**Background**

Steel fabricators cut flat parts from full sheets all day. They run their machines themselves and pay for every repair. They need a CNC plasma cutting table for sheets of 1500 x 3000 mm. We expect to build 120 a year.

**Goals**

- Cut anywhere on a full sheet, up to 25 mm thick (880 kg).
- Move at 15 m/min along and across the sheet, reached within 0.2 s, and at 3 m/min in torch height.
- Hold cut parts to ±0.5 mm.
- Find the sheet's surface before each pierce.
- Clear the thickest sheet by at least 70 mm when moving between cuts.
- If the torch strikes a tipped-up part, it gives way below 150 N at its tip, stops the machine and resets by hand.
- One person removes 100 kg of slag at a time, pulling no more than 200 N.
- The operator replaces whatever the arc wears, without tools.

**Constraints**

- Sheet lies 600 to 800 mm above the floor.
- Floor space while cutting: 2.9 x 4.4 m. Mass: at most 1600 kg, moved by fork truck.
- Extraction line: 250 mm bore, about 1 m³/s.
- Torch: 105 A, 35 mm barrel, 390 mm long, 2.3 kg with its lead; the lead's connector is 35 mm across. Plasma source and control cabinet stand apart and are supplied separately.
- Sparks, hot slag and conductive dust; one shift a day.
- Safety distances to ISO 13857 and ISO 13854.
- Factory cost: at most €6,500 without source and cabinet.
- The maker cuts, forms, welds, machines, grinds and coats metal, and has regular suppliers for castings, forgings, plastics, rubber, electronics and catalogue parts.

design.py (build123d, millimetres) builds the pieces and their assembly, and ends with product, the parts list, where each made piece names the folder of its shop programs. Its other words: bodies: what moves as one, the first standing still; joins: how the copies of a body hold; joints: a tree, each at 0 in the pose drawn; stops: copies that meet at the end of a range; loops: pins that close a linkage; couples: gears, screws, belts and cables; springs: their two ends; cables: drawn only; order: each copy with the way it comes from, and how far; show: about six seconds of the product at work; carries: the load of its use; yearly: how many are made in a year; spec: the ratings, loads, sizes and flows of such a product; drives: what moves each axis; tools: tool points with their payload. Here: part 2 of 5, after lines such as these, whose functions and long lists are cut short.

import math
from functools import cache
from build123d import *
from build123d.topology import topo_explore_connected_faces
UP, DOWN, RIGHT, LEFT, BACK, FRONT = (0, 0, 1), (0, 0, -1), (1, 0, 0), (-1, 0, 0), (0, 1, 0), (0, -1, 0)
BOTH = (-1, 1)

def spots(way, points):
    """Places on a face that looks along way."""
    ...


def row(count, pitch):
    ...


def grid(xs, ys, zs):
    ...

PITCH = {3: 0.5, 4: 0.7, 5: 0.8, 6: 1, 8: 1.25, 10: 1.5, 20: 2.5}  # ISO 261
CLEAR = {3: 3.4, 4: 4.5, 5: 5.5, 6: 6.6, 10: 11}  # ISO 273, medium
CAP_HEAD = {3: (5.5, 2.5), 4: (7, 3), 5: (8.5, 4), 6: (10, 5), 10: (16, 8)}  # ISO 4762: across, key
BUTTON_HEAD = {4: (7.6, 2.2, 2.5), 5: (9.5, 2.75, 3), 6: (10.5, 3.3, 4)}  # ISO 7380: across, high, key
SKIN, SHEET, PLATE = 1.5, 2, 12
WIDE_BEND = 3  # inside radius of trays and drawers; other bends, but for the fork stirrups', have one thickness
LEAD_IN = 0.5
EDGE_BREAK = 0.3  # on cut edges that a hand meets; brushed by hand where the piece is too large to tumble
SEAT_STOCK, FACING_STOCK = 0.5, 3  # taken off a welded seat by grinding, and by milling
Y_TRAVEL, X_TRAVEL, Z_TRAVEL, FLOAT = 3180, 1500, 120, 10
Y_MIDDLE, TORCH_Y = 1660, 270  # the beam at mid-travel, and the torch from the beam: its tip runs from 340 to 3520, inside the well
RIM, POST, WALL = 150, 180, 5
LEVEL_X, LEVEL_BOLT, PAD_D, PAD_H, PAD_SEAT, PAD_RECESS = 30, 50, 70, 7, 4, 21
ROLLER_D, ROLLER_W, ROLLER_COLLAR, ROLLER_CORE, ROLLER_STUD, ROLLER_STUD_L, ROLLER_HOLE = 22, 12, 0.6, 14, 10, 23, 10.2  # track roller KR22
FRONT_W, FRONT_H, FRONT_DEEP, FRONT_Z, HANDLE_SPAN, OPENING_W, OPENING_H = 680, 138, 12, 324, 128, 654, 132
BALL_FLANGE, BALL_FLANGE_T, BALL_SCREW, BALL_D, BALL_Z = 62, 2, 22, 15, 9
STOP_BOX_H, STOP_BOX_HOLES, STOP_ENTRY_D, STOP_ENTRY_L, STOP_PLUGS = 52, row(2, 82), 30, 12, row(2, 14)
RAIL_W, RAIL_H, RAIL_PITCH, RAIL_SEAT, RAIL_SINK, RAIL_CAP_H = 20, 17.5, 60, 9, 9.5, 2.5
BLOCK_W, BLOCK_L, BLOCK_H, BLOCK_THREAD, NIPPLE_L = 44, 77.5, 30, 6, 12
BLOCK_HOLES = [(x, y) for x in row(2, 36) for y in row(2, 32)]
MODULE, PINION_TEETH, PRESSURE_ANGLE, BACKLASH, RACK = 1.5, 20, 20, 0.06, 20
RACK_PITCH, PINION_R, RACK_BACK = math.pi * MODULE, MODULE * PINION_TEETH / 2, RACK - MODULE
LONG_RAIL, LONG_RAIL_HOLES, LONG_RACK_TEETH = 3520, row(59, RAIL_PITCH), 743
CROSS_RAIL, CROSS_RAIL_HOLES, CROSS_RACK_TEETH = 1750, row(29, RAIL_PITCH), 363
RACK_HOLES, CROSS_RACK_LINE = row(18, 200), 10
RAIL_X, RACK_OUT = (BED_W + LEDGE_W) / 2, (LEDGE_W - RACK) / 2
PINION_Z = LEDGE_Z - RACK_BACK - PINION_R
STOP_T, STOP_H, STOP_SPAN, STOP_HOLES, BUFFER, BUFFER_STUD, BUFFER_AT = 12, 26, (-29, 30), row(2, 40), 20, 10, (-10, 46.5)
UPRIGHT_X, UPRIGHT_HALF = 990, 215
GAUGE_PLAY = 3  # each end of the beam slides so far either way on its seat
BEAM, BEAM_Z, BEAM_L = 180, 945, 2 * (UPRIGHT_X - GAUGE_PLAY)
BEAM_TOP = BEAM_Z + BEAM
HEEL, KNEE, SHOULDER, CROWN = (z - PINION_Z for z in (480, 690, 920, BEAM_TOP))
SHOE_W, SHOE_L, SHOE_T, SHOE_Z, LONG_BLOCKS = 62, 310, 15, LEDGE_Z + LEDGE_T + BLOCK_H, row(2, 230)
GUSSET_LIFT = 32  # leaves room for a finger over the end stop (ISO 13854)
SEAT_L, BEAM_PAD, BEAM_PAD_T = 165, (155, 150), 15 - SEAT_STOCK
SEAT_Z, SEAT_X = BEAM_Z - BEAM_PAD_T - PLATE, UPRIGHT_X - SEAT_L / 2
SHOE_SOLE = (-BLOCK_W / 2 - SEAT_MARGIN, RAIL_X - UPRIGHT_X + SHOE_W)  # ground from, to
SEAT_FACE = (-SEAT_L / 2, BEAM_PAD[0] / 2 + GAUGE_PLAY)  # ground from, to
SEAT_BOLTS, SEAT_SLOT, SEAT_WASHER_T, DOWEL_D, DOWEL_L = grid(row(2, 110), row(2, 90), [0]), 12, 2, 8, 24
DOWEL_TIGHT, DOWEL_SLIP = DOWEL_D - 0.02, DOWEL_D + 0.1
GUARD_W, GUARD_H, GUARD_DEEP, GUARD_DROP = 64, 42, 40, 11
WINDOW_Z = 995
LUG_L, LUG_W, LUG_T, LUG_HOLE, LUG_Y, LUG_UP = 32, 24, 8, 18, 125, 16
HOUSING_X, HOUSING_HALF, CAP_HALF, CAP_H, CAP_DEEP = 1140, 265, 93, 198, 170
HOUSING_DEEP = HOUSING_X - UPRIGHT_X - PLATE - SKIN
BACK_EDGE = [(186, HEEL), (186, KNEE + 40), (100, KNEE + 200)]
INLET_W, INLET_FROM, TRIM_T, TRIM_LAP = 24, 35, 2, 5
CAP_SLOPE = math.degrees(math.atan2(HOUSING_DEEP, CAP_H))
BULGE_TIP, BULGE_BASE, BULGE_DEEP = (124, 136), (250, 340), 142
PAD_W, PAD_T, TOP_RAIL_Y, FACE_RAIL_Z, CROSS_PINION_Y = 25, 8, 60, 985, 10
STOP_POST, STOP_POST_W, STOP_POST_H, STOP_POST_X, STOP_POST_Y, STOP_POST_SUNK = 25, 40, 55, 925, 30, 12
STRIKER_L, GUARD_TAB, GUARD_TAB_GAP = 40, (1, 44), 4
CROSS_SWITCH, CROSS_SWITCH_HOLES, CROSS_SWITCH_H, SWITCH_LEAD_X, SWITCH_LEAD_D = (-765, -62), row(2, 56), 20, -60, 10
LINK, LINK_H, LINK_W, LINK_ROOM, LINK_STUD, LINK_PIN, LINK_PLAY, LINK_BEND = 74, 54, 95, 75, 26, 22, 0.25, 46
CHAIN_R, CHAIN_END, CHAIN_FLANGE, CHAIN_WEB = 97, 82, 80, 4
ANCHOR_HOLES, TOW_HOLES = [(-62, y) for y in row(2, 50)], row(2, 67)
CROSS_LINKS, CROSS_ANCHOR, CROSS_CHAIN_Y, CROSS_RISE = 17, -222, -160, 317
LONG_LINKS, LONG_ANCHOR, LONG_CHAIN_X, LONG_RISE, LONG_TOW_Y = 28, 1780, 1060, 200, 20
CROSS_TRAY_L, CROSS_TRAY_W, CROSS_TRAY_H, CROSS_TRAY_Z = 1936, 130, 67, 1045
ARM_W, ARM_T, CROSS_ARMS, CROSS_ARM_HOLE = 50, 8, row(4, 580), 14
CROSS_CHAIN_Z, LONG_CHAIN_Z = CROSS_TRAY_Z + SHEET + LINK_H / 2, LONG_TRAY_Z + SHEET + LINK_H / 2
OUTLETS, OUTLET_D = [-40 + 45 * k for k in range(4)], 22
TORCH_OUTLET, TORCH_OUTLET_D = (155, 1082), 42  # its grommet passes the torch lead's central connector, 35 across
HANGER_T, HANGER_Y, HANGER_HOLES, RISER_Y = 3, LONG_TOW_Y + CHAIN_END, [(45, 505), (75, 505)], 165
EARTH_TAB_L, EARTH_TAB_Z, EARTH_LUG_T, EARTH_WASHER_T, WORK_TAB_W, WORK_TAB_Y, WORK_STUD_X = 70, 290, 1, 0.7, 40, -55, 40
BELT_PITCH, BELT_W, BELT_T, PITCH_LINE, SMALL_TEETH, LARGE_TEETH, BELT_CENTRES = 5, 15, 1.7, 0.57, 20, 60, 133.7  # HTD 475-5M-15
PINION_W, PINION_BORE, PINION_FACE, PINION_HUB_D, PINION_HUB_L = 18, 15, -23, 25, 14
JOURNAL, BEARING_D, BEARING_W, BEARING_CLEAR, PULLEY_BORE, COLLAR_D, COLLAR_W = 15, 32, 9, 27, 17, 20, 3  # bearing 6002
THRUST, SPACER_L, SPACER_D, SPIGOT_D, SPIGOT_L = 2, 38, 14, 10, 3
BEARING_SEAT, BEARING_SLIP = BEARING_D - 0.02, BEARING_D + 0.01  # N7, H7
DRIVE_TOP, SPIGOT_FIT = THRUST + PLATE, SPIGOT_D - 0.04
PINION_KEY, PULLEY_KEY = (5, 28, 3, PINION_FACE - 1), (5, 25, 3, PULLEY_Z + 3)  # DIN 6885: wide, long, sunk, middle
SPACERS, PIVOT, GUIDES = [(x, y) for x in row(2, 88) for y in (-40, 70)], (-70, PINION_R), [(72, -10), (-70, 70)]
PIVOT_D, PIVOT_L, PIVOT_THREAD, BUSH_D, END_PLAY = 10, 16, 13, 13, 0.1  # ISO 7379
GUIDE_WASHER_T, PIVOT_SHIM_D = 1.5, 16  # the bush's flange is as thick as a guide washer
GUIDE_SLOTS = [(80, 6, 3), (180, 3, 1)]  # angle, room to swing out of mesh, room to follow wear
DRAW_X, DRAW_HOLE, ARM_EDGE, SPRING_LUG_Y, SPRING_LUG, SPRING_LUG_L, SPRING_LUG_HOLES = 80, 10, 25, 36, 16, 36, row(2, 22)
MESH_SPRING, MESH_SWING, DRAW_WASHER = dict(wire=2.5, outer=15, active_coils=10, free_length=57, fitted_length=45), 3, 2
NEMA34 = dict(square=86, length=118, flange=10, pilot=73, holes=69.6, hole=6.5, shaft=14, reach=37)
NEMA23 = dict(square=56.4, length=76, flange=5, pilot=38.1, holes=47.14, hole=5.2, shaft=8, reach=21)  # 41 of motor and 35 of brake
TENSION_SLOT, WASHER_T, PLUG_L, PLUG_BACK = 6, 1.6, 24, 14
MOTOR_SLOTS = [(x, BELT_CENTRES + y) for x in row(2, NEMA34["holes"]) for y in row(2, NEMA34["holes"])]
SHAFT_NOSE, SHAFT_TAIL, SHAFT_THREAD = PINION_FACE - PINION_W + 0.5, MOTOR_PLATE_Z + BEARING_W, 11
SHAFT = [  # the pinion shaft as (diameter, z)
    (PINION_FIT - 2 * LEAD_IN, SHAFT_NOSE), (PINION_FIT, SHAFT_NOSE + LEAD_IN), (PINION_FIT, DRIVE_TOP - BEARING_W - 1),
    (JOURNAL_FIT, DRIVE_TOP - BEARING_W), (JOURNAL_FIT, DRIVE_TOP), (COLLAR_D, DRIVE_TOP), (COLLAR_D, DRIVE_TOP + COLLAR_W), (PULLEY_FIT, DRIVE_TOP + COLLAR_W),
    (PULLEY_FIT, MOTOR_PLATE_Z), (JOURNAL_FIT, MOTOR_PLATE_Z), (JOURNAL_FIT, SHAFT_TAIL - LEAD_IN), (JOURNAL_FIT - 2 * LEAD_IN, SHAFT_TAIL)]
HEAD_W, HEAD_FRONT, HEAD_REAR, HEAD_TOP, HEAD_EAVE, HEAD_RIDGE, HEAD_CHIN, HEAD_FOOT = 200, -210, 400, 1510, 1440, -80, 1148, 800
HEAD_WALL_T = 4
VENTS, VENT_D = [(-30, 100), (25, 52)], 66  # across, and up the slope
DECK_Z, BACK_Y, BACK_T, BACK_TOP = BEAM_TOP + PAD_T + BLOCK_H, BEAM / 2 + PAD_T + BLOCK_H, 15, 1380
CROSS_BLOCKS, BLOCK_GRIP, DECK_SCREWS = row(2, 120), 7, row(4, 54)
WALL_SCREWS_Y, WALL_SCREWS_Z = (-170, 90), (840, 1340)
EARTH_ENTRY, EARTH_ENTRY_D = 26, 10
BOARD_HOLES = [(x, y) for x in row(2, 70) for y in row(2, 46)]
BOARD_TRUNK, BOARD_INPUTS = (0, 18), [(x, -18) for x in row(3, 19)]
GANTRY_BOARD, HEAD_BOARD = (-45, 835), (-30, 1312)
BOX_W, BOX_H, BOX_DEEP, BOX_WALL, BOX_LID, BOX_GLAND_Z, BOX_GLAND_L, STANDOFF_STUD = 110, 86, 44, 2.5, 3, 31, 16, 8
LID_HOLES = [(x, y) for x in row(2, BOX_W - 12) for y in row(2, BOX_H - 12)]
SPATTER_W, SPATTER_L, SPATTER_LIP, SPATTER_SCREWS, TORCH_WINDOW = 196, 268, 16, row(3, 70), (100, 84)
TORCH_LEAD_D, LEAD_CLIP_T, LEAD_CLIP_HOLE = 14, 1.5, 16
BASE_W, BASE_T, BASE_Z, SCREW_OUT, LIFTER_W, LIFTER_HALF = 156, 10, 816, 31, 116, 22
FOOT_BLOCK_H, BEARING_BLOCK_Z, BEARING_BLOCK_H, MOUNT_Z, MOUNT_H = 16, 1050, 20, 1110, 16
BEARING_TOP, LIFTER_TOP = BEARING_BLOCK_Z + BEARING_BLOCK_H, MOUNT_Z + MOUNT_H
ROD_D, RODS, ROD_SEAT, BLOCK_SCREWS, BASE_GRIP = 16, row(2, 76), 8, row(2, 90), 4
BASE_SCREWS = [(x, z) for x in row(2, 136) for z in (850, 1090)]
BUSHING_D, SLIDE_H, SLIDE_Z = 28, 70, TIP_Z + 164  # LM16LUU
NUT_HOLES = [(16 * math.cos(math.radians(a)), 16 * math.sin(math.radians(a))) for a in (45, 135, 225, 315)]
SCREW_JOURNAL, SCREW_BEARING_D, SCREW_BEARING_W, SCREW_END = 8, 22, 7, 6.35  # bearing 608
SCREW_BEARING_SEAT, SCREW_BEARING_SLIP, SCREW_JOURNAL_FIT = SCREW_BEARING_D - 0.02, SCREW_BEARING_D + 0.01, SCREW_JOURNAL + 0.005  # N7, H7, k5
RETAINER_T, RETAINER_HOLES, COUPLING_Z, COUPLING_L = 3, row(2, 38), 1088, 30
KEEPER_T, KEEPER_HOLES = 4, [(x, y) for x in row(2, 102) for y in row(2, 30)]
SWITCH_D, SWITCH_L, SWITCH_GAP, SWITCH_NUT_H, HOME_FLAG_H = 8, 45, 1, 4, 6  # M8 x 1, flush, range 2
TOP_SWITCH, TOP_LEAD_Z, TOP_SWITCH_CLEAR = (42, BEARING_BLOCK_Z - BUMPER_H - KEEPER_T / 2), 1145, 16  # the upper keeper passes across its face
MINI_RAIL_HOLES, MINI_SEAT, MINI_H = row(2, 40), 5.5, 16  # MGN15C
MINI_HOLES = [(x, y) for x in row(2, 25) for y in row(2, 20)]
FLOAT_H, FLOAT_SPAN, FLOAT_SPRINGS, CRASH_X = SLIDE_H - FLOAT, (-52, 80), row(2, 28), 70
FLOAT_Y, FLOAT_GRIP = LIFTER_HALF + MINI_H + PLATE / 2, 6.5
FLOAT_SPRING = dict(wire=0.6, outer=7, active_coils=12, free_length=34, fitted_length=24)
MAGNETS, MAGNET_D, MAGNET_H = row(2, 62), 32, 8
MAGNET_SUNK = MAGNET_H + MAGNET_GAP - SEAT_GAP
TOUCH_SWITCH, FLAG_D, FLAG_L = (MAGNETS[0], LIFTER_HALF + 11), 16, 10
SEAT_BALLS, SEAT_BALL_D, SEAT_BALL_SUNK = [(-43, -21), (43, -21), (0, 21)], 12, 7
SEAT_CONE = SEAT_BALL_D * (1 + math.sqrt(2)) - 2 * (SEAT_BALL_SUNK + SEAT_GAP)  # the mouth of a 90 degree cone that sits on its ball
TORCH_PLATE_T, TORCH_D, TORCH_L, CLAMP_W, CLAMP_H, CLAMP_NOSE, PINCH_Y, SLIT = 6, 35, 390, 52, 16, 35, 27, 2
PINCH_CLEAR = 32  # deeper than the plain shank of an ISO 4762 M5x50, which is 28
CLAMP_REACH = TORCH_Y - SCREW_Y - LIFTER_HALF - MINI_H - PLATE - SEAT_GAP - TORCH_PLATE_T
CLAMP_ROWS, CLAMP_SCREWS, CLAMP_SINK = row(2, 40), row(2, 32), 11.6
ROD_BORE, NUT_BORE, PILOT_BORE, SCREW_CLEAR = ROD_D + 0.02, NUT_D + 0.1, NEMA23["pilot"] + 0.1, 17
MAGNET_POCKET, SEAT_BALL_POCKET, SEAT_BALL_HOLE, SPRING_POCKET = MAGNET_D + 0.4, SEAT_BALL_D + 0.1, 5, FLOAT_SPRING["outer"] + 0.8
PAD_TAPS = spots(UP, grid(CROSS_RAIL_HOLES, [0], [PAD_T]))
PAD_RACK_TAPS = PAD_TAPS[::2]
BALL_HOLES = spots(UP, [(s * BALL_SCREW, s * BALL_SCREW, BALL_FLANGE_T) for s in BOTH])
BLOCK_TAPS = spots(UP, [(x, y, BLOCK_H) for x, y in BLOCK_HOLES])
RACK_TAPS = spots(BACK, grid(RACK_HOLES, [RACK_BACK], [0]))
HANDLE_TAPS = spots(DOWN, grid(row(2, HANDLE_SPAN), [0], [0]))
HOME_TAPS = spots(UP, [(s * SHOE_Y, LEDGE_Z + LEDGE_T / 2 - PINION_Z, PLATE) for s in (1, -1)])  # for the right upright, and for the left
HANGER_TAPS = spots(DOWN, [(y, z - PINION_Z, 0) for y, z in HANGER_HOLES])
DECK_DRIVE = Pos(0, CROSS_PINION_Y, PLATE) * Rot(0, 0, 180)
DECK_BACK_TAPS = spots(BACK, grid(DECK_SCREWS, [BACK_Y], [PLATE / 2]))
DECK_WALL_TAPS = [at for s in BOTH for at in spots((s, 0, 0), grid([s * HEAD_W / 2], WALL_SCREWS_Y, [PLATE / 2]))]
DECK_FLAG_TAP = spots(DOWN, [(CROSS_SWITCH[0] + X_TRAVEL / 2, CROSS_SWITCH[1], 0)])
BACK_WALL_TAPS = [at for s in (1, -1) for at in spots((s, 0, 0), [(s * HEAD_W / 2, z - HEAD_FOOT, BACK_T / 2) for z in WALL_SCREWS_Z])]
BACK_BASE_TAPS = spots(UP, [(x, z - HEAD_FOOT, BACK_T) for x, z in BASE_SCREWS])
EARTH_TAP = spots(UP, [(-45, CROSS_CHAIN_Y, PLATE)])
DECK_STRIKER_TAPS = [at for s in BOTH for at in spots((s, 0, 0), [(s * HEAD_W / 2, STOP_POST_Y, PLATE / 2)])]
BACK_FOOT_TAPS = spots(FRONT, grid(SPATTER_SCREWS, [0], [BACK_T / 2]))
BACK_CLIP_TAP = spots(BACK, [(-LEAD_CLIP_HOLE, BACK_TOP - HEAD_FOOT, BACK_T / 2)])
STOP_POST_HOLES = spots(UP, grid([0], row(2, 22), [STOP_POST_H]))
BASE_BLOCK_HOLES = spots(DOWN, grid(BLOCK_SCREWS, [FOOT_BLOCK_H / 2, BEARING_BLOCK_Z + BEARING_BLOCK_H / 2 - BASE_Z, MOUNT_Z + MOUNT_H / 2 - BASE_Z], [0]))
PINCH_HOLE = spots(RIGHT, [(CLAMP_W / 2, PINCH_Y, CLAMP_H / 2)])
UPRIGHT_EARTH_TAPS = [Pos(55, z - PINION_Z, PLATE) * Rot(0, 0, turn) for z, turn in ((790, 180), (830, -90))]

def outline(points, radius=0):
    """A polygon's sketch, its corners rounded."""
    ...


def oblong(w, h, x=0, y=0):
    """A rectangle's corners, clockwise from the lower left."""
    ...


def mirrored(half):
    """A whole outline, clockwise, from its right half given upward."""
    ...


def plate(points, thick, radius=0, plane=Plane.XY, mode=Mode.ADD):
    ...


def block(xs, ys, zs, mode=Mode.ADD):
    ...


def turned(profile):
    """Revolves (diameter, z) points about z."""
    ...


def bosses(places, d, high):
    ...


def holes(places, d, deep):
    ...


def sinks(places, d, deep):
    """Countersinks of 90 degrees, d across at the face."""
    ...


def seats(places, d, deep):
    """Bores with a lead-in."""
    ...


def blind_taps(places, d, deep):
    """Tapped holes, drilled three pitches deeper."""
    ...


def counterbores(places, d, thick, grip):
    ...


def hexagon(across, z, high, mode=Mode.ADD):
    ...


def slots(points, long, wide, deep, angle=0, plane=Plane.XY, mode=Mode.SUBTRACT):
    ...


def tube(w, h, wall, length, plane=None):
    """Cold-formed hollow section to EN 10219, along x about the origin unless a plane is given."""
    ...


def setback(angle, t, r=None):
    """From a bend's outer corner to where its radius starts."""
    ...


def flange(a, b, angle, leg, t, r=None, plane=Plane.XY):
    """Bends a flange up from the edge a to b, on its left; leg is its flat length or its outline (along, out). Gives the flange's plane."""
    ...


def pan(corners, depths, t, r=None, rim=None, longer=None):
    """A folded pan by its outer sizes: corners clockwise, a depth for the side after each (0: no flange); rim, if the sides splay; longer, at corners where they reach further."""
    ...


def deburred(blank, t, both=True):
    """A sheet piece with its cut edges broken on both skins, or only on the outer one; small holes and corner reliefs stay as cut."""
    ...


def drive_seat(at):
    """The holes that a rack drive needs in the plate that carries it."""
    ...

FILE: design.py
def upright_plate_blank():
    with BuildPart() as upright:
        plate(mirrored([(UPRIGHT_HALF, HEEL), (UPRIGHT_HALF, KNEE), (BEAM / 2, SHOULDER), (BEAM / 2, CROWN)]), PLATE)
        plate(oblong(140, 70, 0, WINDOW_Z - PINION_Z), PLATE, 20, mode=Mode.SUBTRACT)  # cable way into the beam
        drive_seat(Pos(0, 0, PLATE))
        holes(HOME_TAPS, SWITCH_D, PLATE)
        holes(HANGER_TAPS + UPRIGHT_EARTH_TAPS, 6, PLATE)
        holes([(GANTRY_BOARD[0] + x, GANTRY_BOARD[1] - PINION_Z + y, PLATE) for x, y in BOARD_HOLES], 3, PLATE)
    return upright.part


def make_upright_plate():
    return deburred(upright_plate_blank(), PLATE)


def make_upright_shoe():
    """Its sole stands on the two guide blocks; y = 0 over the rail. A land along the upright plate takes the weld, and stays unground."""
    ends = row(2, SHOE_L)
    with BuildPart() as shoe:
        block(ends, (RAIL_X - UPRIGHT_X, SHOE_SOLE[1]), (-SEAT_STOCK, SHOE_T))
        block(ends, SHOE_SOLE, (-SEAT_STOCK, 0), Mode.SUBTRACT)
        holes([(at + x, y, SHOE_T) for at in LONG_BLOCKS for x, y in BLOCK_HOLES], CLEAR[5], SHOE_T)
    return shoe.part


def upright_rib(foot):
    high, column = SEAT_Z - SHOE_Z - SHOE_T, SHOE_W - 4
    with BuildPart() as rib:
        plate([(0, foot), (-column, foot), (-column, high - 85), (-95, high - 32), (5 - SEAT_L, high - 10), (5 - SEAT_L, high), (0, high)], PLATE)
    return rib.part


def make_upright_rib():
    return upright_rib(0)


def make_upright_gusset():
    return upright_rib(GUSSET_LIFT)


def beam_seat_blank():
    """The beam slides on it to suit the gauge of the rails, and turns about its dowel until the gantry is square; then four bolts clamp it."""
    with BuildPart() as seat:
        plate(oblong(SEAT_L, BEAM), PLATE)
        slots(SEAT_BOLTS, SEAT_SLOT + 2 * GAUGE_PLAY, SEAT_SLOT, PLATE)
        seats([(0, 0, PLATE)], DOWEL_TIGHT, PLATE)  # the dowel is pressed in
    return seat.part


def make_beam_seat():
    """Welded from below. A land along the upright plate stays unground, and keeps the wheel off that plate."""
    with BuildPart() as seat:
        add(deburred(beam_seat_blank(), PLATE))
        block((SEAT_FACE[1], SEAT_L / 2), row(2, BEAM - 2 * EDGE_BREAK), (PLATE - EDGE_BREAK, PLATE + SEAT_STOCK))
    return seat.part


def make_housing_lug():
    with BuildPart() as lug:
        plate(oblong(LUG_L, LUG_W, LUG_L / 2), LUG_T)
        holes([(LUG_HOLE, 0, LUG_T)], 5, LUG_T)
    return lug.part


def make_pinion_guard():
    """Keeps fingers out of the nip; it is open only toward the rack."""
    with BuildPart() as guard:
        pan(oblong(GUARD_W, GUARD_H), [GUARD_DEEP, 0, GUARD_DEEP, GUARD_DEEP], SHEET)
    return guard.part


def make_gantry_beam():
    with BuildPart() as beam:
        tube(BEAM, BEAM, WALL, BEAM_L)
        chamfer(beam.faces().filter_by(Axis.X).edges(), EDGE_BREAK)
        holes(spots(FRONT, grid(OUTLETS, [-BEAM / 2], [CROSS_CHAIN_Z - BEAM_Z - BEAM / 2])), OUTLET_D, WALL)
        holes(spots(FRONT, [(TORCH_OUTLET[0], -BEAM / 2, TORCH_OUTLET[1] - BEAM_Z - BEAM / 2)]), TORCH_OUTLET_D, WALL)
        holes([(CROSS_SWITCH[0] + x, CROSS_SWITCH[1], BEAM / 2) for x in CROSS_SWITCH_HOLES], 4, WALL)
        holes([(s * STOP_POST_X, STOP_POST_Y + at.position.Y, BEAM / 2) for s in BOTH for at in STOP_POST_HOLES], 5, WALL)
        holes([(CROSS_SWITCH[0] + SWITCH_LEAD_X, CROSS_SWITCH[1], BEAM / 2)], SWITCH_LEAD_D, WALL)  # the switch's lead
    return beam.part


def make_beam_pad():
    with BuildPart() as pad:
        plate(oblong(*BEAM_PAD), BEAM_PAD_T, 3)
        holes(spots(DOWN, SEAT_BOLTS), 10, BEAM_PAD_T)
        slots([(0, 0)], DOWEL_SLIP + 2 * GAUGE_PLAY, DOWEL_SLIP, BEAM_PAD_T)  # slips over the dowel
    return pad.part


def make_rail_pad():
    with BuildPart() as pad:
        plate(oblong(CROSS_RAIL, PAD_W), PAD_T)
        holes(PAD_TAPS, 5, PAD_T)
    return pad.part


def make_stop_post():
    with BuildPart() as stop:
        plate(oblong(STOP_POST, STOP_POST_W), STOP_POST_H)
        counterbores(STOP_POST_HOLES, 5, STOP_POST_H, STOP_POST_H - STOP_POST_SUNK)
    return stop.part


def cross_tray_blank():
    """y = 0 at the beam's face."""
    with BuildPart() as tray:
        pan(oblong(CROSS_TRAY_L, CROSS_TRAY_W, 0, -CROSS_TRAY_W / 2), [0, CROSS_TRAY_H] * 2, SHEET, WIDE_BEND)
        holes(grid(CROSS_ARMS, [-CROSS_ARM_HOLE], [SHEET]), CLEAR[5], SHEET)
        holes([(CROSS_ANCHOR - x, CROSS_CHAIN_Y + BEAM / 2 + y, SHEET) for x, y in ANCHOR_HOLES], CLEAR[5], SHEET)
        holes(spots(BACK, grid(OUTLETS, [0], [CROSS_CHAIN_Z - CROSS_TRAY_Z])), OUTLET_D, SHEET)
        holes(spots(BACK, [(TORCH_OUTLET[0], 0, TORCH_OUTLET[1] - CROSS_TRAY_Z)]), TORCH_OUTLET_D, SHEET)
    return tray.part


def make_cross_tray():
    return deburred(cross_tray_blank(), SHEET)


def make_chain_hanger():
    """Tows the long chain from the right upright."""
    t, half = HANGER_T, CHAIN_FLANGE / 2
    edge, low = UPRIGHT_X - LONG_CHAIN_X + t, LONG_CHAIN_Z + LONG_RISE - half
    with BuildPart() as hanger:
        plate([(edge, -half), (edge, half), (LINK_W / 2, half), (LINK_W / 2, -half)], t)
        leg = flange((edge, -half), (edge, half), 90, [(0, 0), (2 * half, 0), (2 * half, 10), (125, 10), (125, 68), (0, 68)], t)
        holes([leg.location * Pos(z - low, HANGER_Y - t - y, t) for y, z in HANGER_HOLES], CLEAR[6], t)
        plate(oblong(LINK_ROOM + 4, 44), t, 5, mode=Mode.SUBTRACT)
        holes(grid([0], TOW_HOLES, [t]), CLEAR[5], t)
    return hanger.part


def stop_seat(far):
    """Where the stop button stands: in the middle of the housing's slope on the torch's side, which lies toward far times x."""
    run, rise = HOUSING_HALF - CAP_HALF, SHOULDER - KNEE
    return Plane((far * (CAP_HALF + run / 2), KNEE + rise / 2, HOUSING_DEEP / 2), x_dir=(-far * run, rise, 0), z_dir=(far * rise, run, 0)).location


def housing_blank(far):
    """The faceted cover over a gantry drive; z runs inward from its outer face."""
    sides = mirrored([(HOUSING_HALF, HEEL - SKIN), (HOUSING_HALF, KNEE), (CAP_HALF, SHOULDER)])
    with BuildPart() as housing:
        pan(sides, [HOUSING_DEEP, HOUSING_DEEP, 0, HOUSING_DEEP, HOUSING_DEEP, HOUSING_DEEP], SKIN, longer={2: CAP_DEEP - HOUSING_DEEP, 3: CAP_DEEP - HOUSING_DEEP})
        plate(oblong(BULGE_BASE[0] - 30, BULGE_BASE[1] - 50, 0, BELT_CENTRES), SKIN, 20, mode=Mode.SUBTRACT)
        block((far * RISER_Y - INLET_W / 2, far * RISER_Y + INLET_W / 2), (HEEL - SKIN, HEEL), (INLET_FROM, HOUSING_DEEP), Mode.SUBTRACT)  # leads and cooling air come in; 20 wide in its trim, over 120 from the belt (ISO 13857)
        holes(spots(FRONT, grid(row(2, 2 * LUG_Y), [HEEL - SKIN], [HOUSING_X - UPRIGHT_X - PLATE - LUG_HOLE])), 6, SKIN)
        holes([stop_seat(far)], STOP_ENTRY_D + 1, SKIN)
        holes([stop_seat(far) * Pos(x, 0, 0) for x in STOP_BOX_HOLES], CLEAR[5], SKIN)
    return housing.part


def make_drive_housing():
    return deburred(housing_blank(-1), SKIN)


def make_left_housing():
    return deburred(housing_blank(1), SKIN)


def housing_cap_blank():
    """The housing's sloping top, whose cheeks lap the beam; y runs up the slope from the shoulder."""
    bend = setback(90, SKIN)
    sin, cos, half = math.sin(math.radians(CAP_SLOPE)), math.cos(math.radians(CAP_SLOPE)), CAP_HALF - bend
    start, end = bend * sin / cos, CAP_H / cos - bend * cos / sin
    top = end * cos - bend * sin
    cheek = [(start, bend), *[(CAP_DEEP * sin + high * cos, CAP_DEEP * cos - high * sin) for high in (0, top)], (end, bend)]
    with BuildPart() as cap:
        plate(mirrored([(half, SKIN * sin / cos), (half, end)]), SKIN)
        flange((-half, start), (-half, end), 90, [(y - start, z - bend) for y, z in cheek], SKIN)
        flange((half, end), (half, start), 90, [(end - y, z - bend) for y, z in cheek], SKIN)
        for s in BOTH:
            holes([Rot(-CAP_SLOPE, 0, 0) * at for at in spots((s, 0, 0), [(s * CAP_HALF, LUG_UP, HOUSING_X - UPRIGHT_X - PLATE - LUG_HOLE)])], 6, SKIN)
    return cap.part


def make_housing_cap():
    """Its top edge and the free edge of each cheek are broken; the lower edges are welded."""
    with BuildPart() as cap:
        add(housing_cap_blank())
        rims = cap.faces().group_by(Axis((0, 0, 0), Vector(UP).rotate(Axis.X, -CAP_SLOPE)))[-1]
        chamfer(rims.edges().filter_by(Axis.X, reverse=True), EDGE_BREAK)
        chamfer(cap.faces().sort_by(Axis.Z)[0].edges().sort_by(Axis.Y)[-1], EDGE_BREAK)
    return cap.part


def make_housing_back():
    """Shuts the gap between housing and upright, so that no hand reaches the belt."""
    lean, side, top = math.atan2(HOUSING_HALF - CAP_HALF, SHOULDER - KNEE), HOUSING_HALF - SKIN, BACK_EDGE[-1][1]
    knee = KNEE - SKIN * math.tan(lean / 2)
    with BuildPart() as back:
        plate([*BACK_EDGE, (side - (top - knee) * math.tan(lean), top), (side, knee), (side, HEEL)], SKIN)
    return back.part


def motor_bulge_blank():
    with BuildPart() as bulge:
        pan(oblong(*BULGE_TIP), [BULGE_DEEP] * 4, SKIN, rim=oblong(*BULGE_BASE))
        slots([(0, y) for y in row(6, 18)], 84, 8, SKIN)
    return bulge.part


def make_motor_bulge():
    return deburred(motor_bulge_blank(), SKIN, both=False)


# ==== The rack drive


def make_drive_plate():
    """Swings on the pivot, kept flat by two guide screws; the draw screw pulls its arm, and so the pinion, toward the rack."""
    with BuildPart() as swing:
        plate([(-56, -52), (-88, 0), (-88, 86), (56, 86), (56, ARM_EDGE), (94, ARM_EDGE), (94, -28), (56, -52)], PLATE, 6)
        seats([(0, 0, PLATE)], BEARING_SEAT, BEARING_W)
        holes([(0, 0, PLATE)], BEARING_CLEAR, PLATE)
        seats([(*PIVOT, PLATE)], BUSH_D, PLATE)
        for guide, (angle, out, wear) in zip(GUIDES, GUIDE_SLOTS):
            slots([Vector(guide) + Vector((out - wear) / 2, 0).rotate(Axis.Z, angle)], BUSH_D + out + wear, BUSH_D, PLATE, angle)
        seats([(x, y, PLATE) for x, y in SPACERS], SPIGOT_D, SPIGOT_L + 0.5)
        holes([(x, y, PLATE) for x, y in SPACERS], 6, PLATE)
        blind_taps(spots(BACK, [(DRAW_X, ARM_EDGE, PLATE / 2)]), 6, 16)
    return swing.part


def make_motor_plate():
    """Drawn with the side that faces the pulleys up; the motor slides in its slots to tension the belt."""
    with BuildPart() as carrier:
        plate(mirrored([(56, -52), (56, 82), (48, 100), (48, BELT_CENTRES + 50)]), PLATE, 6)
        seats([(0, 0, PLATE)], BEARING_SLIP, BEARING_W + 3 * END_PLAY)  # the plate lifts off this bearing for a new belt
        holes([(0, 0, PLATE)], BEARING_CLEAR, PLATE)
        seats([(x, y, PLATE) for x, y in SPACERS], SPIGOT_D, SPIGOT_L + 0.5)
        holes([(x, y, PLATE) for x, y in SPACERS], CLEAR[6], PLATE)
        slots([(0, BELT_CENTRES)], NEMA34["pilot"] + 0.2 + TENSION_SLOT, NEMA34["pilot"] + 0.2, PLATE, 90)  # NEMA 34
        slots(MOTOR_SLOTS, CLEAR[6] + TENSION_SLOT, CLEAR[6], PLATE, 90)
    return carrier.part


def make_spacer():
    spigot, bore = SPIGOT_FIT, CLEAR[6]
    end = [(bore, -SPIGOT_L), (spigot - 2 * LEAD_IN, -SPIGOT_L), (spigot, LEAD_IN - SPIGOT_L), (spigot, 0), (SPACER_D, 0)]
    with BuildPart() as spacer:
        turned(end + [(d, SPACER_L - z) for d, z in end[::-1]])
    return spacer.part


def key_plane(key, shaft):
    """The floor of a keyway that opens toward +x."""
    return Plane((shaft / 2 - key[2], 0, key[3]), x_dir=UP, z_dir=RIGHT)


def make_pinion_shaft():
    with BuildPart() as shaft:
        turned([(0, SHAFT_NOSE), *SHAFT, (0, SHAFT_TAIL)])
        for key, d in ((PINION_KEY, PINION_BORE), (PULLEY_KEY, PULLEY_BORE)):
            slots([(0, 0)], key[1], key[0], key[0], plane=key_plane(key, d))
        blind_taps(spots(DOWN, [(0, 0, SHAFT_NOSE)]), 4, SHAFT_THREAD)
    return shaft.part


def make_spring_lug():
    with BuildPart() as lug:
        plate(oblong(SPRING_LUG_L, SPRING_LUG), SPRING_LUG)
        holes(grid(SPRING_LUG_HOLES, [0], [SPRING_LUG]), CLEAR[5], SPRING_LUG)
        holes(spots(BACK, [(0, SPRING_LUG / 2, THRUST + PLATE / 2)]), DRAW_HOLE, SPRING_LUG)
    return lug.part


def coil(spring):
    return ring(spring["outer"], spring["outer"] - 2 * spring["wire"], spring["fitted_length"])


def make_mesh_spring():
    return coil(MESH_SPRING)


# ==== The carriage and its cover


def make_deck():
    with BuildPart() as deck:
        plate(mirrored([(HEAD_W / 2, HEAD_FRONT + 10), (HEAD_W / 2, BACK_Y)]), PLATE)
        drive_seat(DECK_DRIVE)
        counterbores([(at + x, TOP_RAIL_Y + y, PLATE) for at in CROSS_BLOCKS for x, y in BLOCK_HOLES], 5, PLATE, BLOCK_GRIP)
        holes(DECK_FLAG_TAP, 5, PLATE)
        holes(EARTH_TAP, 6, PLATE)
        blind_taps(DECK_BACK_TAPS, 6, 15)
        blind_taps(DECK_WALL_TAPS, 5, 11)
        blind_taps(DECK_STRIKER_TAPS, 6, BUFFER_STUD + 2)
    return deck.part


def make_back_plate():
    """y runs up from its lower edge, z toward the torch."""
    with BuildPart() as back:
        plate(mirrored([(HEAD_W / 2, 0), (HEAD_W / 2, BACK_TOP - HEAD_FOOT)]), BACK_T, 3)
        counterbores([(at + x, FACE_RAIL_Z - HEAD_FOOT + y, BACK_T) for at in CROSS_BLOCKS for x, y in BLOCK_HOLES], 5, BACK_T, BLOCK_GRIP)
        counterbores(grid(DECK_SCREWS, [DECK_Z + PLATE / 2 - HEAD_FOOT], [BACK_T]), 6, BACK_T, BLOCK_GRIP)
        holes(BACK_BASE_TAPS, 6, BACK_T)
        holes([(HEAD_BOARD[0] + x, HEAD_BOARD[1] - HEAD_FOOT + y, BACK_T) for x, y in BOARD_HOLES], 3, BACK_T)
        holes([(TOP_SWITCH[0], z - HEAD_FOOT, BACK_T) for z in (TOP_SWITCH[1], TOP_LEAD_Z)], TOP_SWITCH_CLEAR, BACK_T)
        blind_taps(BACK_WALL_TAPS + BACK_FOOT_TAPS + BACK_CLIP_TAP, 5, 11)
    return back.part


def head_side(t):
    """The head cover's side: x along the bed, y up from the deck."""
    roof = [(HEAD_FRONT, HEAD_EAVE), (HEAD_RIDGE, HEAD_TOP), (HEAD_REAR, HEAD_TOP)]
    (near, far), low = GUARD_TAB, BEAM_TOP + GUARD_TAB_GAP
    tab = [(far, DECK_Z - 2), (far, low), (near, low), (near, DECK_Z - 2)]  # shuts the way to the pinion, between rack and rail
    skirt = [(HEAD_REAR, HEAD_FOOT), (BACK_Y, HEAD_FOOT), (BACK_Y, DECK_Z - 2), *tab, (-BEAM / 2, DECK_Z - 2), (-BEAM / 2, HEAD_CHIN), (HEAD_FRONT, HEAD_CHIN)]
    with BuildSketch() as side:
        add(outline([(y, z - DECK_Z) for y, z in roof + skirt]))
        fillet(side.vertices().sort_by(Axis.Y)[-len(roof):], 2 * SKIN)
    extrude(side.sketch, t, dir=UP)
    holes(grid(WALL_SCREWS_Y, [PLATE / 2], [t]) + [(BACK_Y + BACK_T / 2, z - DECK_Z, t) for z in WALL_SCREWS_Z], CLEAR[5], t)
    holes([(STOP_POST_Y, PLATE / 2, t)], BUFFER + 2, t)


def hood_side_blank():
    with BuildPart() as side:
        head_side(SKIN)
    return side.part


def make_hood_side():
    return deburred(hood_side_blank(), SKIN)


def head_wall_blank():
    """The side that stays on when the hood is off; it tows the cross chain."""
    t, high = HEAD_WALL_T, CROSS_CHAIN_Z + CROSS_RISE - DECK_Z
    with BuildPart() as side:
        head_side(t)
        plate(oblong(LINK_ROOM + 4, 44, CROSS_CHAIN_Y, high), t, 3, mode=Mode.SUBTRACT)
        holes([(CROSS_CHAIN_Y, high + z, t) for z in TOW_HOLES], CLEAR[5], t)
        holes([(CROSS_CHAIN_Y, EARTH_ENTRY, t)], EARTH_ENTRY_D, t)
    return side.part


def make_head_wall():
    return deburred(head_wall_blank(), HEAD_WALL_T)


def hood_blank():
    """Top, slope, front and rear of the head cover in one strip; z runs down from its top."""
    run, drop, half = HEAD_RIDGE - HEAD_FRONT, HEAD_TOP - HEAD_EAVE, HEAD_W / 2
    slope = math.degrees(math.atan2(drop, run))
    ridge, eave, corner = setback(slope, SKIN), setback(90 - slope, SKIN), setback(90, SKIN)
    slant = math.hypot(run, drop) - ridge - eave
    with BuildPart() as hood:
        plate(mirrored([(half, HEAD_RIDGE + ridge), (half, HEAD_REAR - corner)]), SKIN)
        flange((-half, HEAD_REAR - corner), (half, HEAD_REAR - corner), 90, HEAD_TOP - HEAD_FOOT - corner, SKIN)
        roof = flange((half, HEAD_RIDGE + ridge), (-half, HEAD_RIDGE + ridge), slope, slant, SKIN)
        flange((0, slant), (HEAD_W, slant), 90 - slope, HEAD_EAVE - HEAD_CHIN - eave, SKIN, plane=roof)
        holes([roof.location * Pos(half + x, slant - y, SKIN) for x, y in VENTS], VENT_D, SKIN)
    return hood.part


def make_hood():
    return deburred(hood_blank(), SKIN)


def make_spatter_plate():
    """The head's floor; y = 0 at the back plate. Its window lets the torch swing in a crash, and is too small for the holder to fall through."""
    half, bend, start = SPATTER_W / 2, setback(90, SHEET), BACK_T + 5
    with BuildPart() as floor:
        plate(mirrored([(half - 12, 0), (half - 12, start), (half - bend, start), (half - bend, SPATTER_L)]), SHEET)
        flange((bend - half, start), (bend - half, SPATTER_L), 90, SPATTER_LIP - bend, SHEET)
        flange((half - bend, SPATTER_L), (half - bend, start), 90, SPATTER_LIP - bend, SHEET)
        plate(oblong(*TORCH_WINDOW, 0, TORCH_Y - BACK_Y), SHEET, 25, mode=Mode.SUBTRACT)
        holes(grid(SPATTER_SCREWS, [BACK_T / 2], [SHEET]), CLEAR[5], SHEET)
    return floor.part


# ==== The torch lifter


def make_lifter_base():
    with BuildPart() as base:
        plate(mirrored([(BASE_W / 2, -3), (BASE_W / 2, LIFTER_TOP - BASE_Z + 3)]), BASE_T, 3)
        counterbores(BASE_BLOCK_HOLES, 5, BASE_T, BASE_GRIP)
        holes([(x, z - BASE_Z, BASE_T) for x, z in BASE_SCREWS], CLEAR[6], BASE_T)
        holes([(TOP_SWITCH[0], TOP_SWITCH[1] - BASE_Z, BASE_T)], SWITCH_D, BASE_T)
    return base.part


def lifter_block(high, reach=LIFTER_HALF):
    """A cross block of the lifter, screwed to the base from behind."""
    plate(mirrored([(LIFTER_W / 2, -SCREW_OUT), (LIFTER_W / 2, reach)]), high, 2)
    blind_taps(spots(FRONT, grid(BLOCK_SCREWS, [-SCREW_OUT], [high / 2])), 5, 14)


def make_foot_block():
    top = FOOT_BLOCK_H
    with BuildPart() as foot:
        lifter_block(top)
        seats(grid(RODS, [0], [top]), ROD_BORE, ROD_SEAT)
        seats([(0, 0, top)], SCREW_BEARING_SLIP, SCREW_BEARING_W + LEAD_IN)  # this bearing floats
        holes([(0, 0, top)], SCREW_CLEAR, top)
    return foot.part


def make_bearing_block():
    top = BEARING_BLOCK_H
    with BuildPart() as housing:
        lifter_block(top)
        seats(grid(RODS, [0], [top]), ROD_BORE, top)
        seats([(0, 0, top)], SCREW_BEARING_SEAT, 2 * SCREW_BEARING_W)
        holes([(0, 0, top)], SCREW_CLEAR, top)
        holes(grid(RETAINER_HOLES, [0], [top]), 4, top)
    return housing.part


def make_motor_mount():
    """Drawn with its rod seats up."""
    with BuildPart() as mount:
        lifter_block(MOUNT_H, SCREW_OUT)
        seats(grid(RODS, [0], [MOUNT_H]), ROD_BORE, ROD_SEAT)
        seats([(0, 0, MOUNT_H)], PILOT_BORE, MOUNT_H)  # NEMA 23
        holes([(x, y, MOUNT_H) for x, y in oblong(NEMA23["holes"], NEMA23["holes"])], 5, MOUNT_H)
    return mount.part


def make_guide_rod():
    with BuildPart() as rod:
        bosses([(0, 0, 0)], ROD_D, MOUNT_Z - BASE_Z - FOOT_BLOCK_H + 2 * ROD_SEAT)
        chamfer(rod.edges().filter_by(GeomType.CIRCLE), LEAD_IN)
    return rod.part


def make_bearing_retainer():
    with BuildPart() as retainer:
        plate(oblong(52, 30), RETAINER_T, 5)
        holes([(0, 0, RETAINER_T)], 18, RETAINER_T)
        holes(grid(RETAINER_HOLES, [0], [RETAINER_T]), CLEAR[4], RETAINER_T)
    return retainer.part


def make_slide():
    with BuildPart() as slide:
        plate(oblong(LIFTER_W, 2 * LIFTER_HALF), SLIDE_H)
        seats(grid(RODS, [0], [SLIDE_H]), BUSHING_D, SLIDE_H)
        seats([(0, 0, SLIDE_H)], NUT_BORE, SLIDE_H)
        blind_taps([(x, y, SLIDE_H) for x, y in NUT_HOLES + KEEPER_HOLES], 4, 10)
        blind_taps(spots(DOWN, KEEPER_HOLES), 4, 10)
        blind_taps(spots(BACK, [(0, LIFTER_HALF, SLIDE_H / 2 + z) for z in MINI_RAIL_HOLES]), 3, 6)
    return slide.part


def make_keeper():
    """Above and below the slide: keeps the bushings in, and ends the torch's float. It stops short of the face that the torch plate parts from. The lower one holds the touch switch."""
    with BuildPart() as keeper:
        plate(mirrored([(23, 18), (23, -LIFTER_HALF), (LIFTER_W / 2, -LIFTER_HALF), (LIFTER_W / 2, LIFTER_HALF + 4), (40, FLOAT_Y + PLATE / 2 - 1)]), KEEPER_T, 2)
        holes(grid(RODS, [0], [KEEPER_T]), ROD_D + 4, KEEPER_T)
        holes([(x, y, KEEPER_T) for x, y in KEEPER_HOLES], CLEAR[4], KEEPER_T)
        holes([(*TOUCH_SWITCH, KEEPER_T)], SWITCH_D, KEEPER_T)
    return keeper.part


def float_outline():
    return oblong(FLOAT_SPAN[1] - FLOAT_SPAN[0], FLOAT_H, sum(FLOAT_SPAN) / 2)

def make_float_plate():
    with BuildPart() as carrier:
        plate(float_outline(), PLATE, 3)
        counterbores([(x, y, PLATE) for x, y in MINI_HOLES], 3, PLATE, FLOAT_GRIP)
        holes(grid(MAGNETS, [0], [PLATE]), MAGNET_POCKET, MAGNET_SUNK)
        holes(grid(MAGNETS, [0], [PLATE]), CLEAR[6], PLATE)
        holes([(x, y, PLATE) for x, y in SEAT_BALLS], SEAT_BALL_POCKET, SEAT_BALL_SUNK)
        holes([(CRASH_X, 0, PLATE)], SWITCH_D, PLATE)
        holes(spots(BACK, grid(FLOAT_SPRINGS, [FLOAT_H / 2], [PLATE / 2])), SPRING_POCKET, FLOAT_SPRING["fitted_length"] - FLOAT)
    return carrier.part


def make_float_spring():
    return coil(FLOAT_SPRING)


def make_torch_plate():
    """Two magnets draw its three cones onto the balls, and it touches nothing else. A crash lifts it 3.5 as it rides out, well beyond the range of the crash switch."""
    screws = spots(DOWN, grid(CLAMP_SCREWS, CLAMP_ROWS, [0]))
    with BuildPart() as armature:
        plate(float_outline(), TORCH_PLATE_T, 3)
        holes(screws, CLEAR[5], TORCH_PLATE_T)
        sinks(screws, CLAMP_SINK, (CLAMP_SINK - CLEAR[5]) / 2)
        holes(spots(DOWN, SEAT_BALLS), SEAT_BALL_HOLE, TORCH_PLATE_T)
        sinks(spots(DOWN, SEAT_BALLS), SEAT_CONE, (SEAT_CONE - SEAT_BALL_HOLE) / 2)
    return armature.part


def make_torch_clamp():
    with BuildPart() as clamp:
        plate(mirrored([(CLAMP_W / 2, -CLAMP_REACH), (CLAMP_W / 2, CLAMP_NOSE)]), CLAMP_H, 2)
        seats([(0, 0, CLAMP_H)], TORCH_D, CLAMP_H)  # machine torch barrel
        block((-SLIT / 2, SLIT / 2), (0, CLAMP_NOSE), (0, CLAMP_H), Mode.SUBTRACT)
        holes(PINCH_HOLE, 5, CLAMP_W)
        holes(PINCH_HOLE, CLEAR[5], PINCH_CLEAR)
        blind_taps(spots(FRONT, grid(CLAMP_SCREWS, [-CLAMP_REACH], [CLAMP_H / 2])), 5, 12)
    return clamp.part


# ==== Bought parts


@cache
def ring(outer, bore, high):
    with BuildPart() as piece:
        turned([(bore, 0), (outer, 0), (outer, high), (bore, high)])
    return piece.part


def shank(d, length):
    return [(0, -length), (d - PITCH[d], -length), (d, PITCH[d] / 2 - length), (d, 0)]


@cache
def cap_screw(d, length):
    head, key = CAP_HEAD[d]
    with BuildPart() as screw:
        turned(shank(d, length) + [(head, 0), (head, 0.9 * d), (head - 0.2 * d, d), (0, d)])
        hexagon(key, 0.45 * d, d, Mode.SUBTRACT)
    return screw.part


@cache
def button_screw(d, length):
    head, high, key = BUTTON_HEAD[d]
    with BuildPart() as screw:
        turned(shank(d, length) + [(head, 0), (head, 0.2 * high), (0.82 * head, 0.6 * high), (0.45 * head, high), (0, high)])
        hexagon(key, 0.4 * high, high, Mode.SUBTRACT)
    return screw.part


def sunk_screw(d, length):
    with BuildPart() as screw:
        turned(shank(d, length)[:-1] + [(d, -0.62 * d), (2.24 * d, 0), (0, 0)])
        hexagon(0.6 * d, -0.44 * d, d, Mode.SUBTRACT)
    return screw.part


def set_screw(d, length):
    with BuildPart() as screw:
        turned(shank(d, length) + [(0, 0)])
        hexagon(d / 2, -d / 2, d, Mode.SUBTRACT)
    return screw.part


@cache
def nut(d, across, high, insert=0):
    with BuildPart() as piece:
        hexagon(across, 0, high)
        if insert:
            bosses([(0, 0, high)], 0.9 * across, insert)
        holes([(0, 0, high + insert)], d, high + insert)
    return piece.part


def make_levelling_bolt():
    with BuildPart() as bolt:
        bosses([(0, 0, -LEVEL_BOLT)], 20, LEVEL_BOLT)
        hexagon(30, 0, 12.5)
    return bolt.part


def make_shoulder_screw():
    """z = 0 where its shoulder seats."""
    top = PIVOT_L + END_PLAY
    with BuildPart() as screw:
        turned(shank(8, PIVOT_THREAD) + [(PIVOT_D - 0.04, 0), (PIVOT_D - 0.04, top), (16, top), (16, top + 7), (0, top + 7)])
        hexagon(5, top + 3, 4, Mode.SUBTRACT)
    return screw.part


def make_pivot_bush():
    with BuildPart() as bush:
        turned([(PIVOT_D, 0), (18, 0), (18, GUIDE_WASHER_T), (BUSH_D + 0.03, GUIDE_WASHER_T), (BUSH_D + 0.03, PLATE), (PIVOT_D, PLATE)])
    return bush.part


def make_dowel():
    with BuildPart() as pin:
        bosses([(0, 0, 0)], DOWEL_D, DOWEL_L)
        chamfer(pin.edges().filter_by(GeomType.CIRCLE), 0.6)
    return pin.part


def standoff(d, across, high, stud, deep):
    with BuildPart() as pillar:
        turned(shank(d, stud) + [(0, 0)])
        hexagon(across, 0, high)
        holes([(0, 0, high)], d, deep)
    return pillar.part


def make_roller_stud():
    """z = 0 where its collar seats."""
    neck, head = ROLLER_COLLAR - END_PLAY, ROLLER_COLLAR + ROLLER_W + END_PLAY
    with BuildPart() as stud:
        turned(shank(ROLLER_STUD, ROLLER_STUD_L) + [(17, 0), (17, neck), (ROLLER_CORE, neck), (ROLLER_CORE, head), (17, head), (17, head + neck), (0, head + neck)])
        hexagon(5, head - 4, 5, Mode.SUBTRACT)
    return stud.part


def make_junction_box():
    with BuildPart() as case:
        plate(oblong(BOX_W, BOX_H), BOX_DEEP, 6)
        plate(oblong(BOX_W - 2 * BOX_WALL, BOX_H - 2 * BOX_WALL), BOX_DEEP, 3.5, Plane.XY.offset(BOX_WALL), Mode.SUBTRACT)
        bosses(LID_HOLES, 10, BOX_DEEP)
        holes([(x, y, BOX_DEEP) for x, y in LID_HOLES], 4, 12)
        holes(spots(DOWN, BOARD_HOLES), CLEAR[3], BOX_WALL)
        for s, plugs, lead in ((1, [BOARD_TRUNK], 6.5), (-1, BOARD_INPUTS, 4.5)):  # cable glands
            bosses(spots((0, s, 0), [(x, s * BOX_H / 2, BOX_GLAND_Z) for x, _ in plugs]), 15, BOX_GLAND_L)
            holes(spots((0, s, 0), [(x, s * (BOX_H / 2 + BOX_GLAND_L), BOX_GLAND_Z) for x, _ in plugs]), lead, BOX_GLAND_L + BOX_WALL)
    return case.part


def make_junction_lid():
    with BuildPart() as lid:
        plate(oblong(BOX_W, BOX_H), BOX_LID, 6)
        holes(spots(DOWN, LID_HOLES), CLEAR[4], BOX_LID)
    return lid.part


def ball(d):
    with BuildPart() as piece:
        Sphere(d / 2)
    return piece.part


def disc(d, high):
    with BuildPart() as piece:
        bosses([(0, 0, 0)], d, high)
    return piece.part


def inner_ring(bore, outer, wide):
    return ring(bore + 0.32 * (outer - bore), bore, wide)


def outer_ring(bore, outer, wide):
    return ring(outer, bore + 0.32 * (outer - bore) + 0.6, wide)


def make_ball_cup():
    with BuildPart() as cup:
        plate(oblong(BALL_FLANGE, BALL_FLANGE), BALL_FLANGE_T, 10)
        turned([(0, 0), (40, 0), (38, 7), (28, 11), (16, 12.5), (0, 12.5)])
        with Locations((0, 0, BALL_Z)):
            Sphere(BALL_D / 2 + 0.05, mode=Mode.SUBTRACT)
        holes(BALL_HOLES, CLEAR[5], BALL_FLANGE_T)
    return cup.part


def make_handle():
    half = HANDLE_SPAN / 2
    with BuildPart() as handle:
        with BuildLine(Plane.XZ):
            FilletPolyline((-half, 0), (-half, 30), (half, 30), (half, 0), radius=14)
        with BuildSketch():
            with Locations((-half, 0)):
                Circle(5)
        sweep()
        holes(HANDLE_TAPS, 5, 10)
    return handle.part


def make_buffer():
    with BuildPart() as buffer:
        turned(shank(6, BUFFER_STUD) + [(BUFFER, 0), (BUFFER, BUFFER - 1), (BUFFER - 2, BUFFER), (0, BUFFER)])
    return buffer.part


def grommet(d, grip):
    with BuildPart() as sleeve:
        turned([(d - 4, 2), (d + 5, 2), (d + 5, 0), (d, 0), (d, -grip), (d + 1.5, -grip), (d - 1, -grip - 2), (d - 4, -grip - 2)])
    return sleeve.part


def make_edge_trim():
    """Clipped round the housing's cable slot; z runs along the slot from its closed end, y = 0 under the sheet."""
    half, end = INLET_W / 2, HOUSING_DEEP - INLET_FROM
    with BuildPart() as trim:
        for ys in ((-TRIM_T, 0), (SKIN, SKIN + TRIM_T)):
            block((-half - TRIM_LAP, half + TRIM_LAP), ys, (-TRIM_LAP, end))
        block((-half, half), (0, SKIN), (0, end))
        block((TRIM_T - half, half - TRIM_T), (-TRIM_T, SKIN + TRIM_T), (TRIM_T, end), Mode.SUBTRACT)
    return trim.part


def make_lead_clip():
    """The lead runs through it along y."""
    outer = TORCH_LEAD_D + 2 * LEAD_CLIP_T
    with BuildPart() as clip:
        block((0, LEAD_CLIP_HOLE + 7), (-6, 6), (0, LEAD_CLIP_T))
        bosses(spots(BACK, [(0, -6, outer / 2)]), outer, 12)
        holes(spots(BACK, [(0, 6, outer / 2)]), TORCH_LEAD_D, 12)
        holes([(LEAD_CLIP_HOLE, 0, LEAD_CLIP_T)], CLEAR[5], LEAD_CLIP_T)
    return clip.part


def make_earth_lug():
    with BuildPart() as lug:
        bosses([(0, 0, 0)], 12, EARTH_LUG_T)
        block((-13, 0), (-2, 2), (0, EARTH_LUG_T))
        bosses(spots(LEFT, [(-10, 0, 3.6)]), 7, 8)
        holes(spots(LEFT, [(-18, 0, 3.6)]), 5, 8)
        holes([(0, 0, EARTH_LUG_T)], 6.4, EARTH_LUG_T)
    return lug.part


def rail_section(wide, high, play=0):
    half, waist = wide / 2 + play, 0.38 * wide + play
    return mirrored([(half, 0), (half, 0.3 * high + play), (waist, 0.44 * high + play), (waist, 0.6 * high - play), (half, 0.74 * high - play), (half, high - 1), (half - 1, high + play)])


def profile_rail(length, screws):
    with BuildPart() as rail:
        plate(rail_section(RAIL_W, RAIL_H), length, plane=Plane.YZ.offset(-length / 2))
        holes(grid(screws, [0], [RAIL_H]), 6, RAIL_H)
        holes(grid(screws, [0], [RAIL_H]), RAIL_SINK, RAIL_H - RAIL_SEAT)
    return rail.part


def make_guide_block():
    with BuildPart() as runner:
        plate(oblong(50.5, BLOCK_W), BLOCK_H - 4.6, plane=Plane.XY.offset(4.6))
        plate(oblong(BLOCK_L, BLOCK_W - 1), BLOCK_H - 5.6, 2, Plane.XY.offset(4.6))  # end caps and wipers
        bosses(spots(RIGHT, [(BLOCK_L / 2, 0, BLOCK_H - 6)]), 6, NIPPLE_L)  # grease nipple
        plate(rail_section(RAIL_W, RAIL_H, 0.03), BLOCK_L, plane=Plane.YZ.offset(-BLOCK_L / 2), mode=Mode.SUBTRACT)
        holes(BLOCK_TAPS, 5, BLOCK_THREAD)
    return runner.part


def make_float_rail():
    with BuildPart() as rail:
        plate(rail_section(15, 10), SLIDE_H - 2, plane=Plane.XZ.offset(1 - SLIDE_H / 2))
        holes(grid([0], MINI_RAIL_HOLES, [10]), 3.5, 10)
        holes(grid([0], MINI_RAIL_HOLES, [10]), 6, 10 - MINI_SEAT)
    return rail.part


def make_float_block():
    with BuildPart() as runner:
        plate(oblong(32, 42), MINI_H - 4, 1, Plane.XY.offset(4))
        plate(rail_section(15, 10, 0.03), SLIDE_H, plane=Plane.XZ.offset(-SLIDE_H / 2), mode=Mode.SUBTRACT)
        holes([(x, y, MINI_H) for x, y in MINI_HOLES], 3, 4.5)
    return runner.part


def rack(teeth):
    """Pitch line on x, teeth toward -y; it ends in the middle of a gap, so that lengths butt."""
    half, lean, thick = teeth * RACK_PITCH / 2, math.tan(math.radians(PRESSURE_ANGLE)), (RACK_PITCH / 2 - BACKLASH) / 2
    root, tip = 1.25 * MODULE, -MODULE
    flanks = [(x + s * (thick + y * lean), y) for x in row(teeth, RACK_PITCH) for s, y in ((-1, root), (-1, tip), (1, tip), (1, root))]
    plate([(-half, RACK_BACK), (-half, root), *flanks, (half, root), (half, RACK_BACK)], RACK, plane=Plane.XY.offset(-RACK / 2))


def make_long_rack():
    with BuildPart() as bar:
        rack(LONG_RACK_TEETH)  # three butted lengths drawn as one
        holes(RACK_TAPS, 6, 12)
    return bar.part


def make_cross_rack():
    with BuildPart() as bar:
        rack(CROSS_RACK_TEETH)
        counterbores([(at.position.X, CROSS_RACK_LINE, RACK / 2) for at in PAD_RACK_TAPS], 5, RACK, RAIL_SEAT)
    return bar.part


def keyed_bore(d, key, zs):
    holes([(0, 0, zs[1])], d, zs[1] - zs[0])
    block((0, d / 2 - key[2] + key[0] + 0.3), (-key[0] / 2, key[0] / 2), zs, Mode.SUBTRACT)
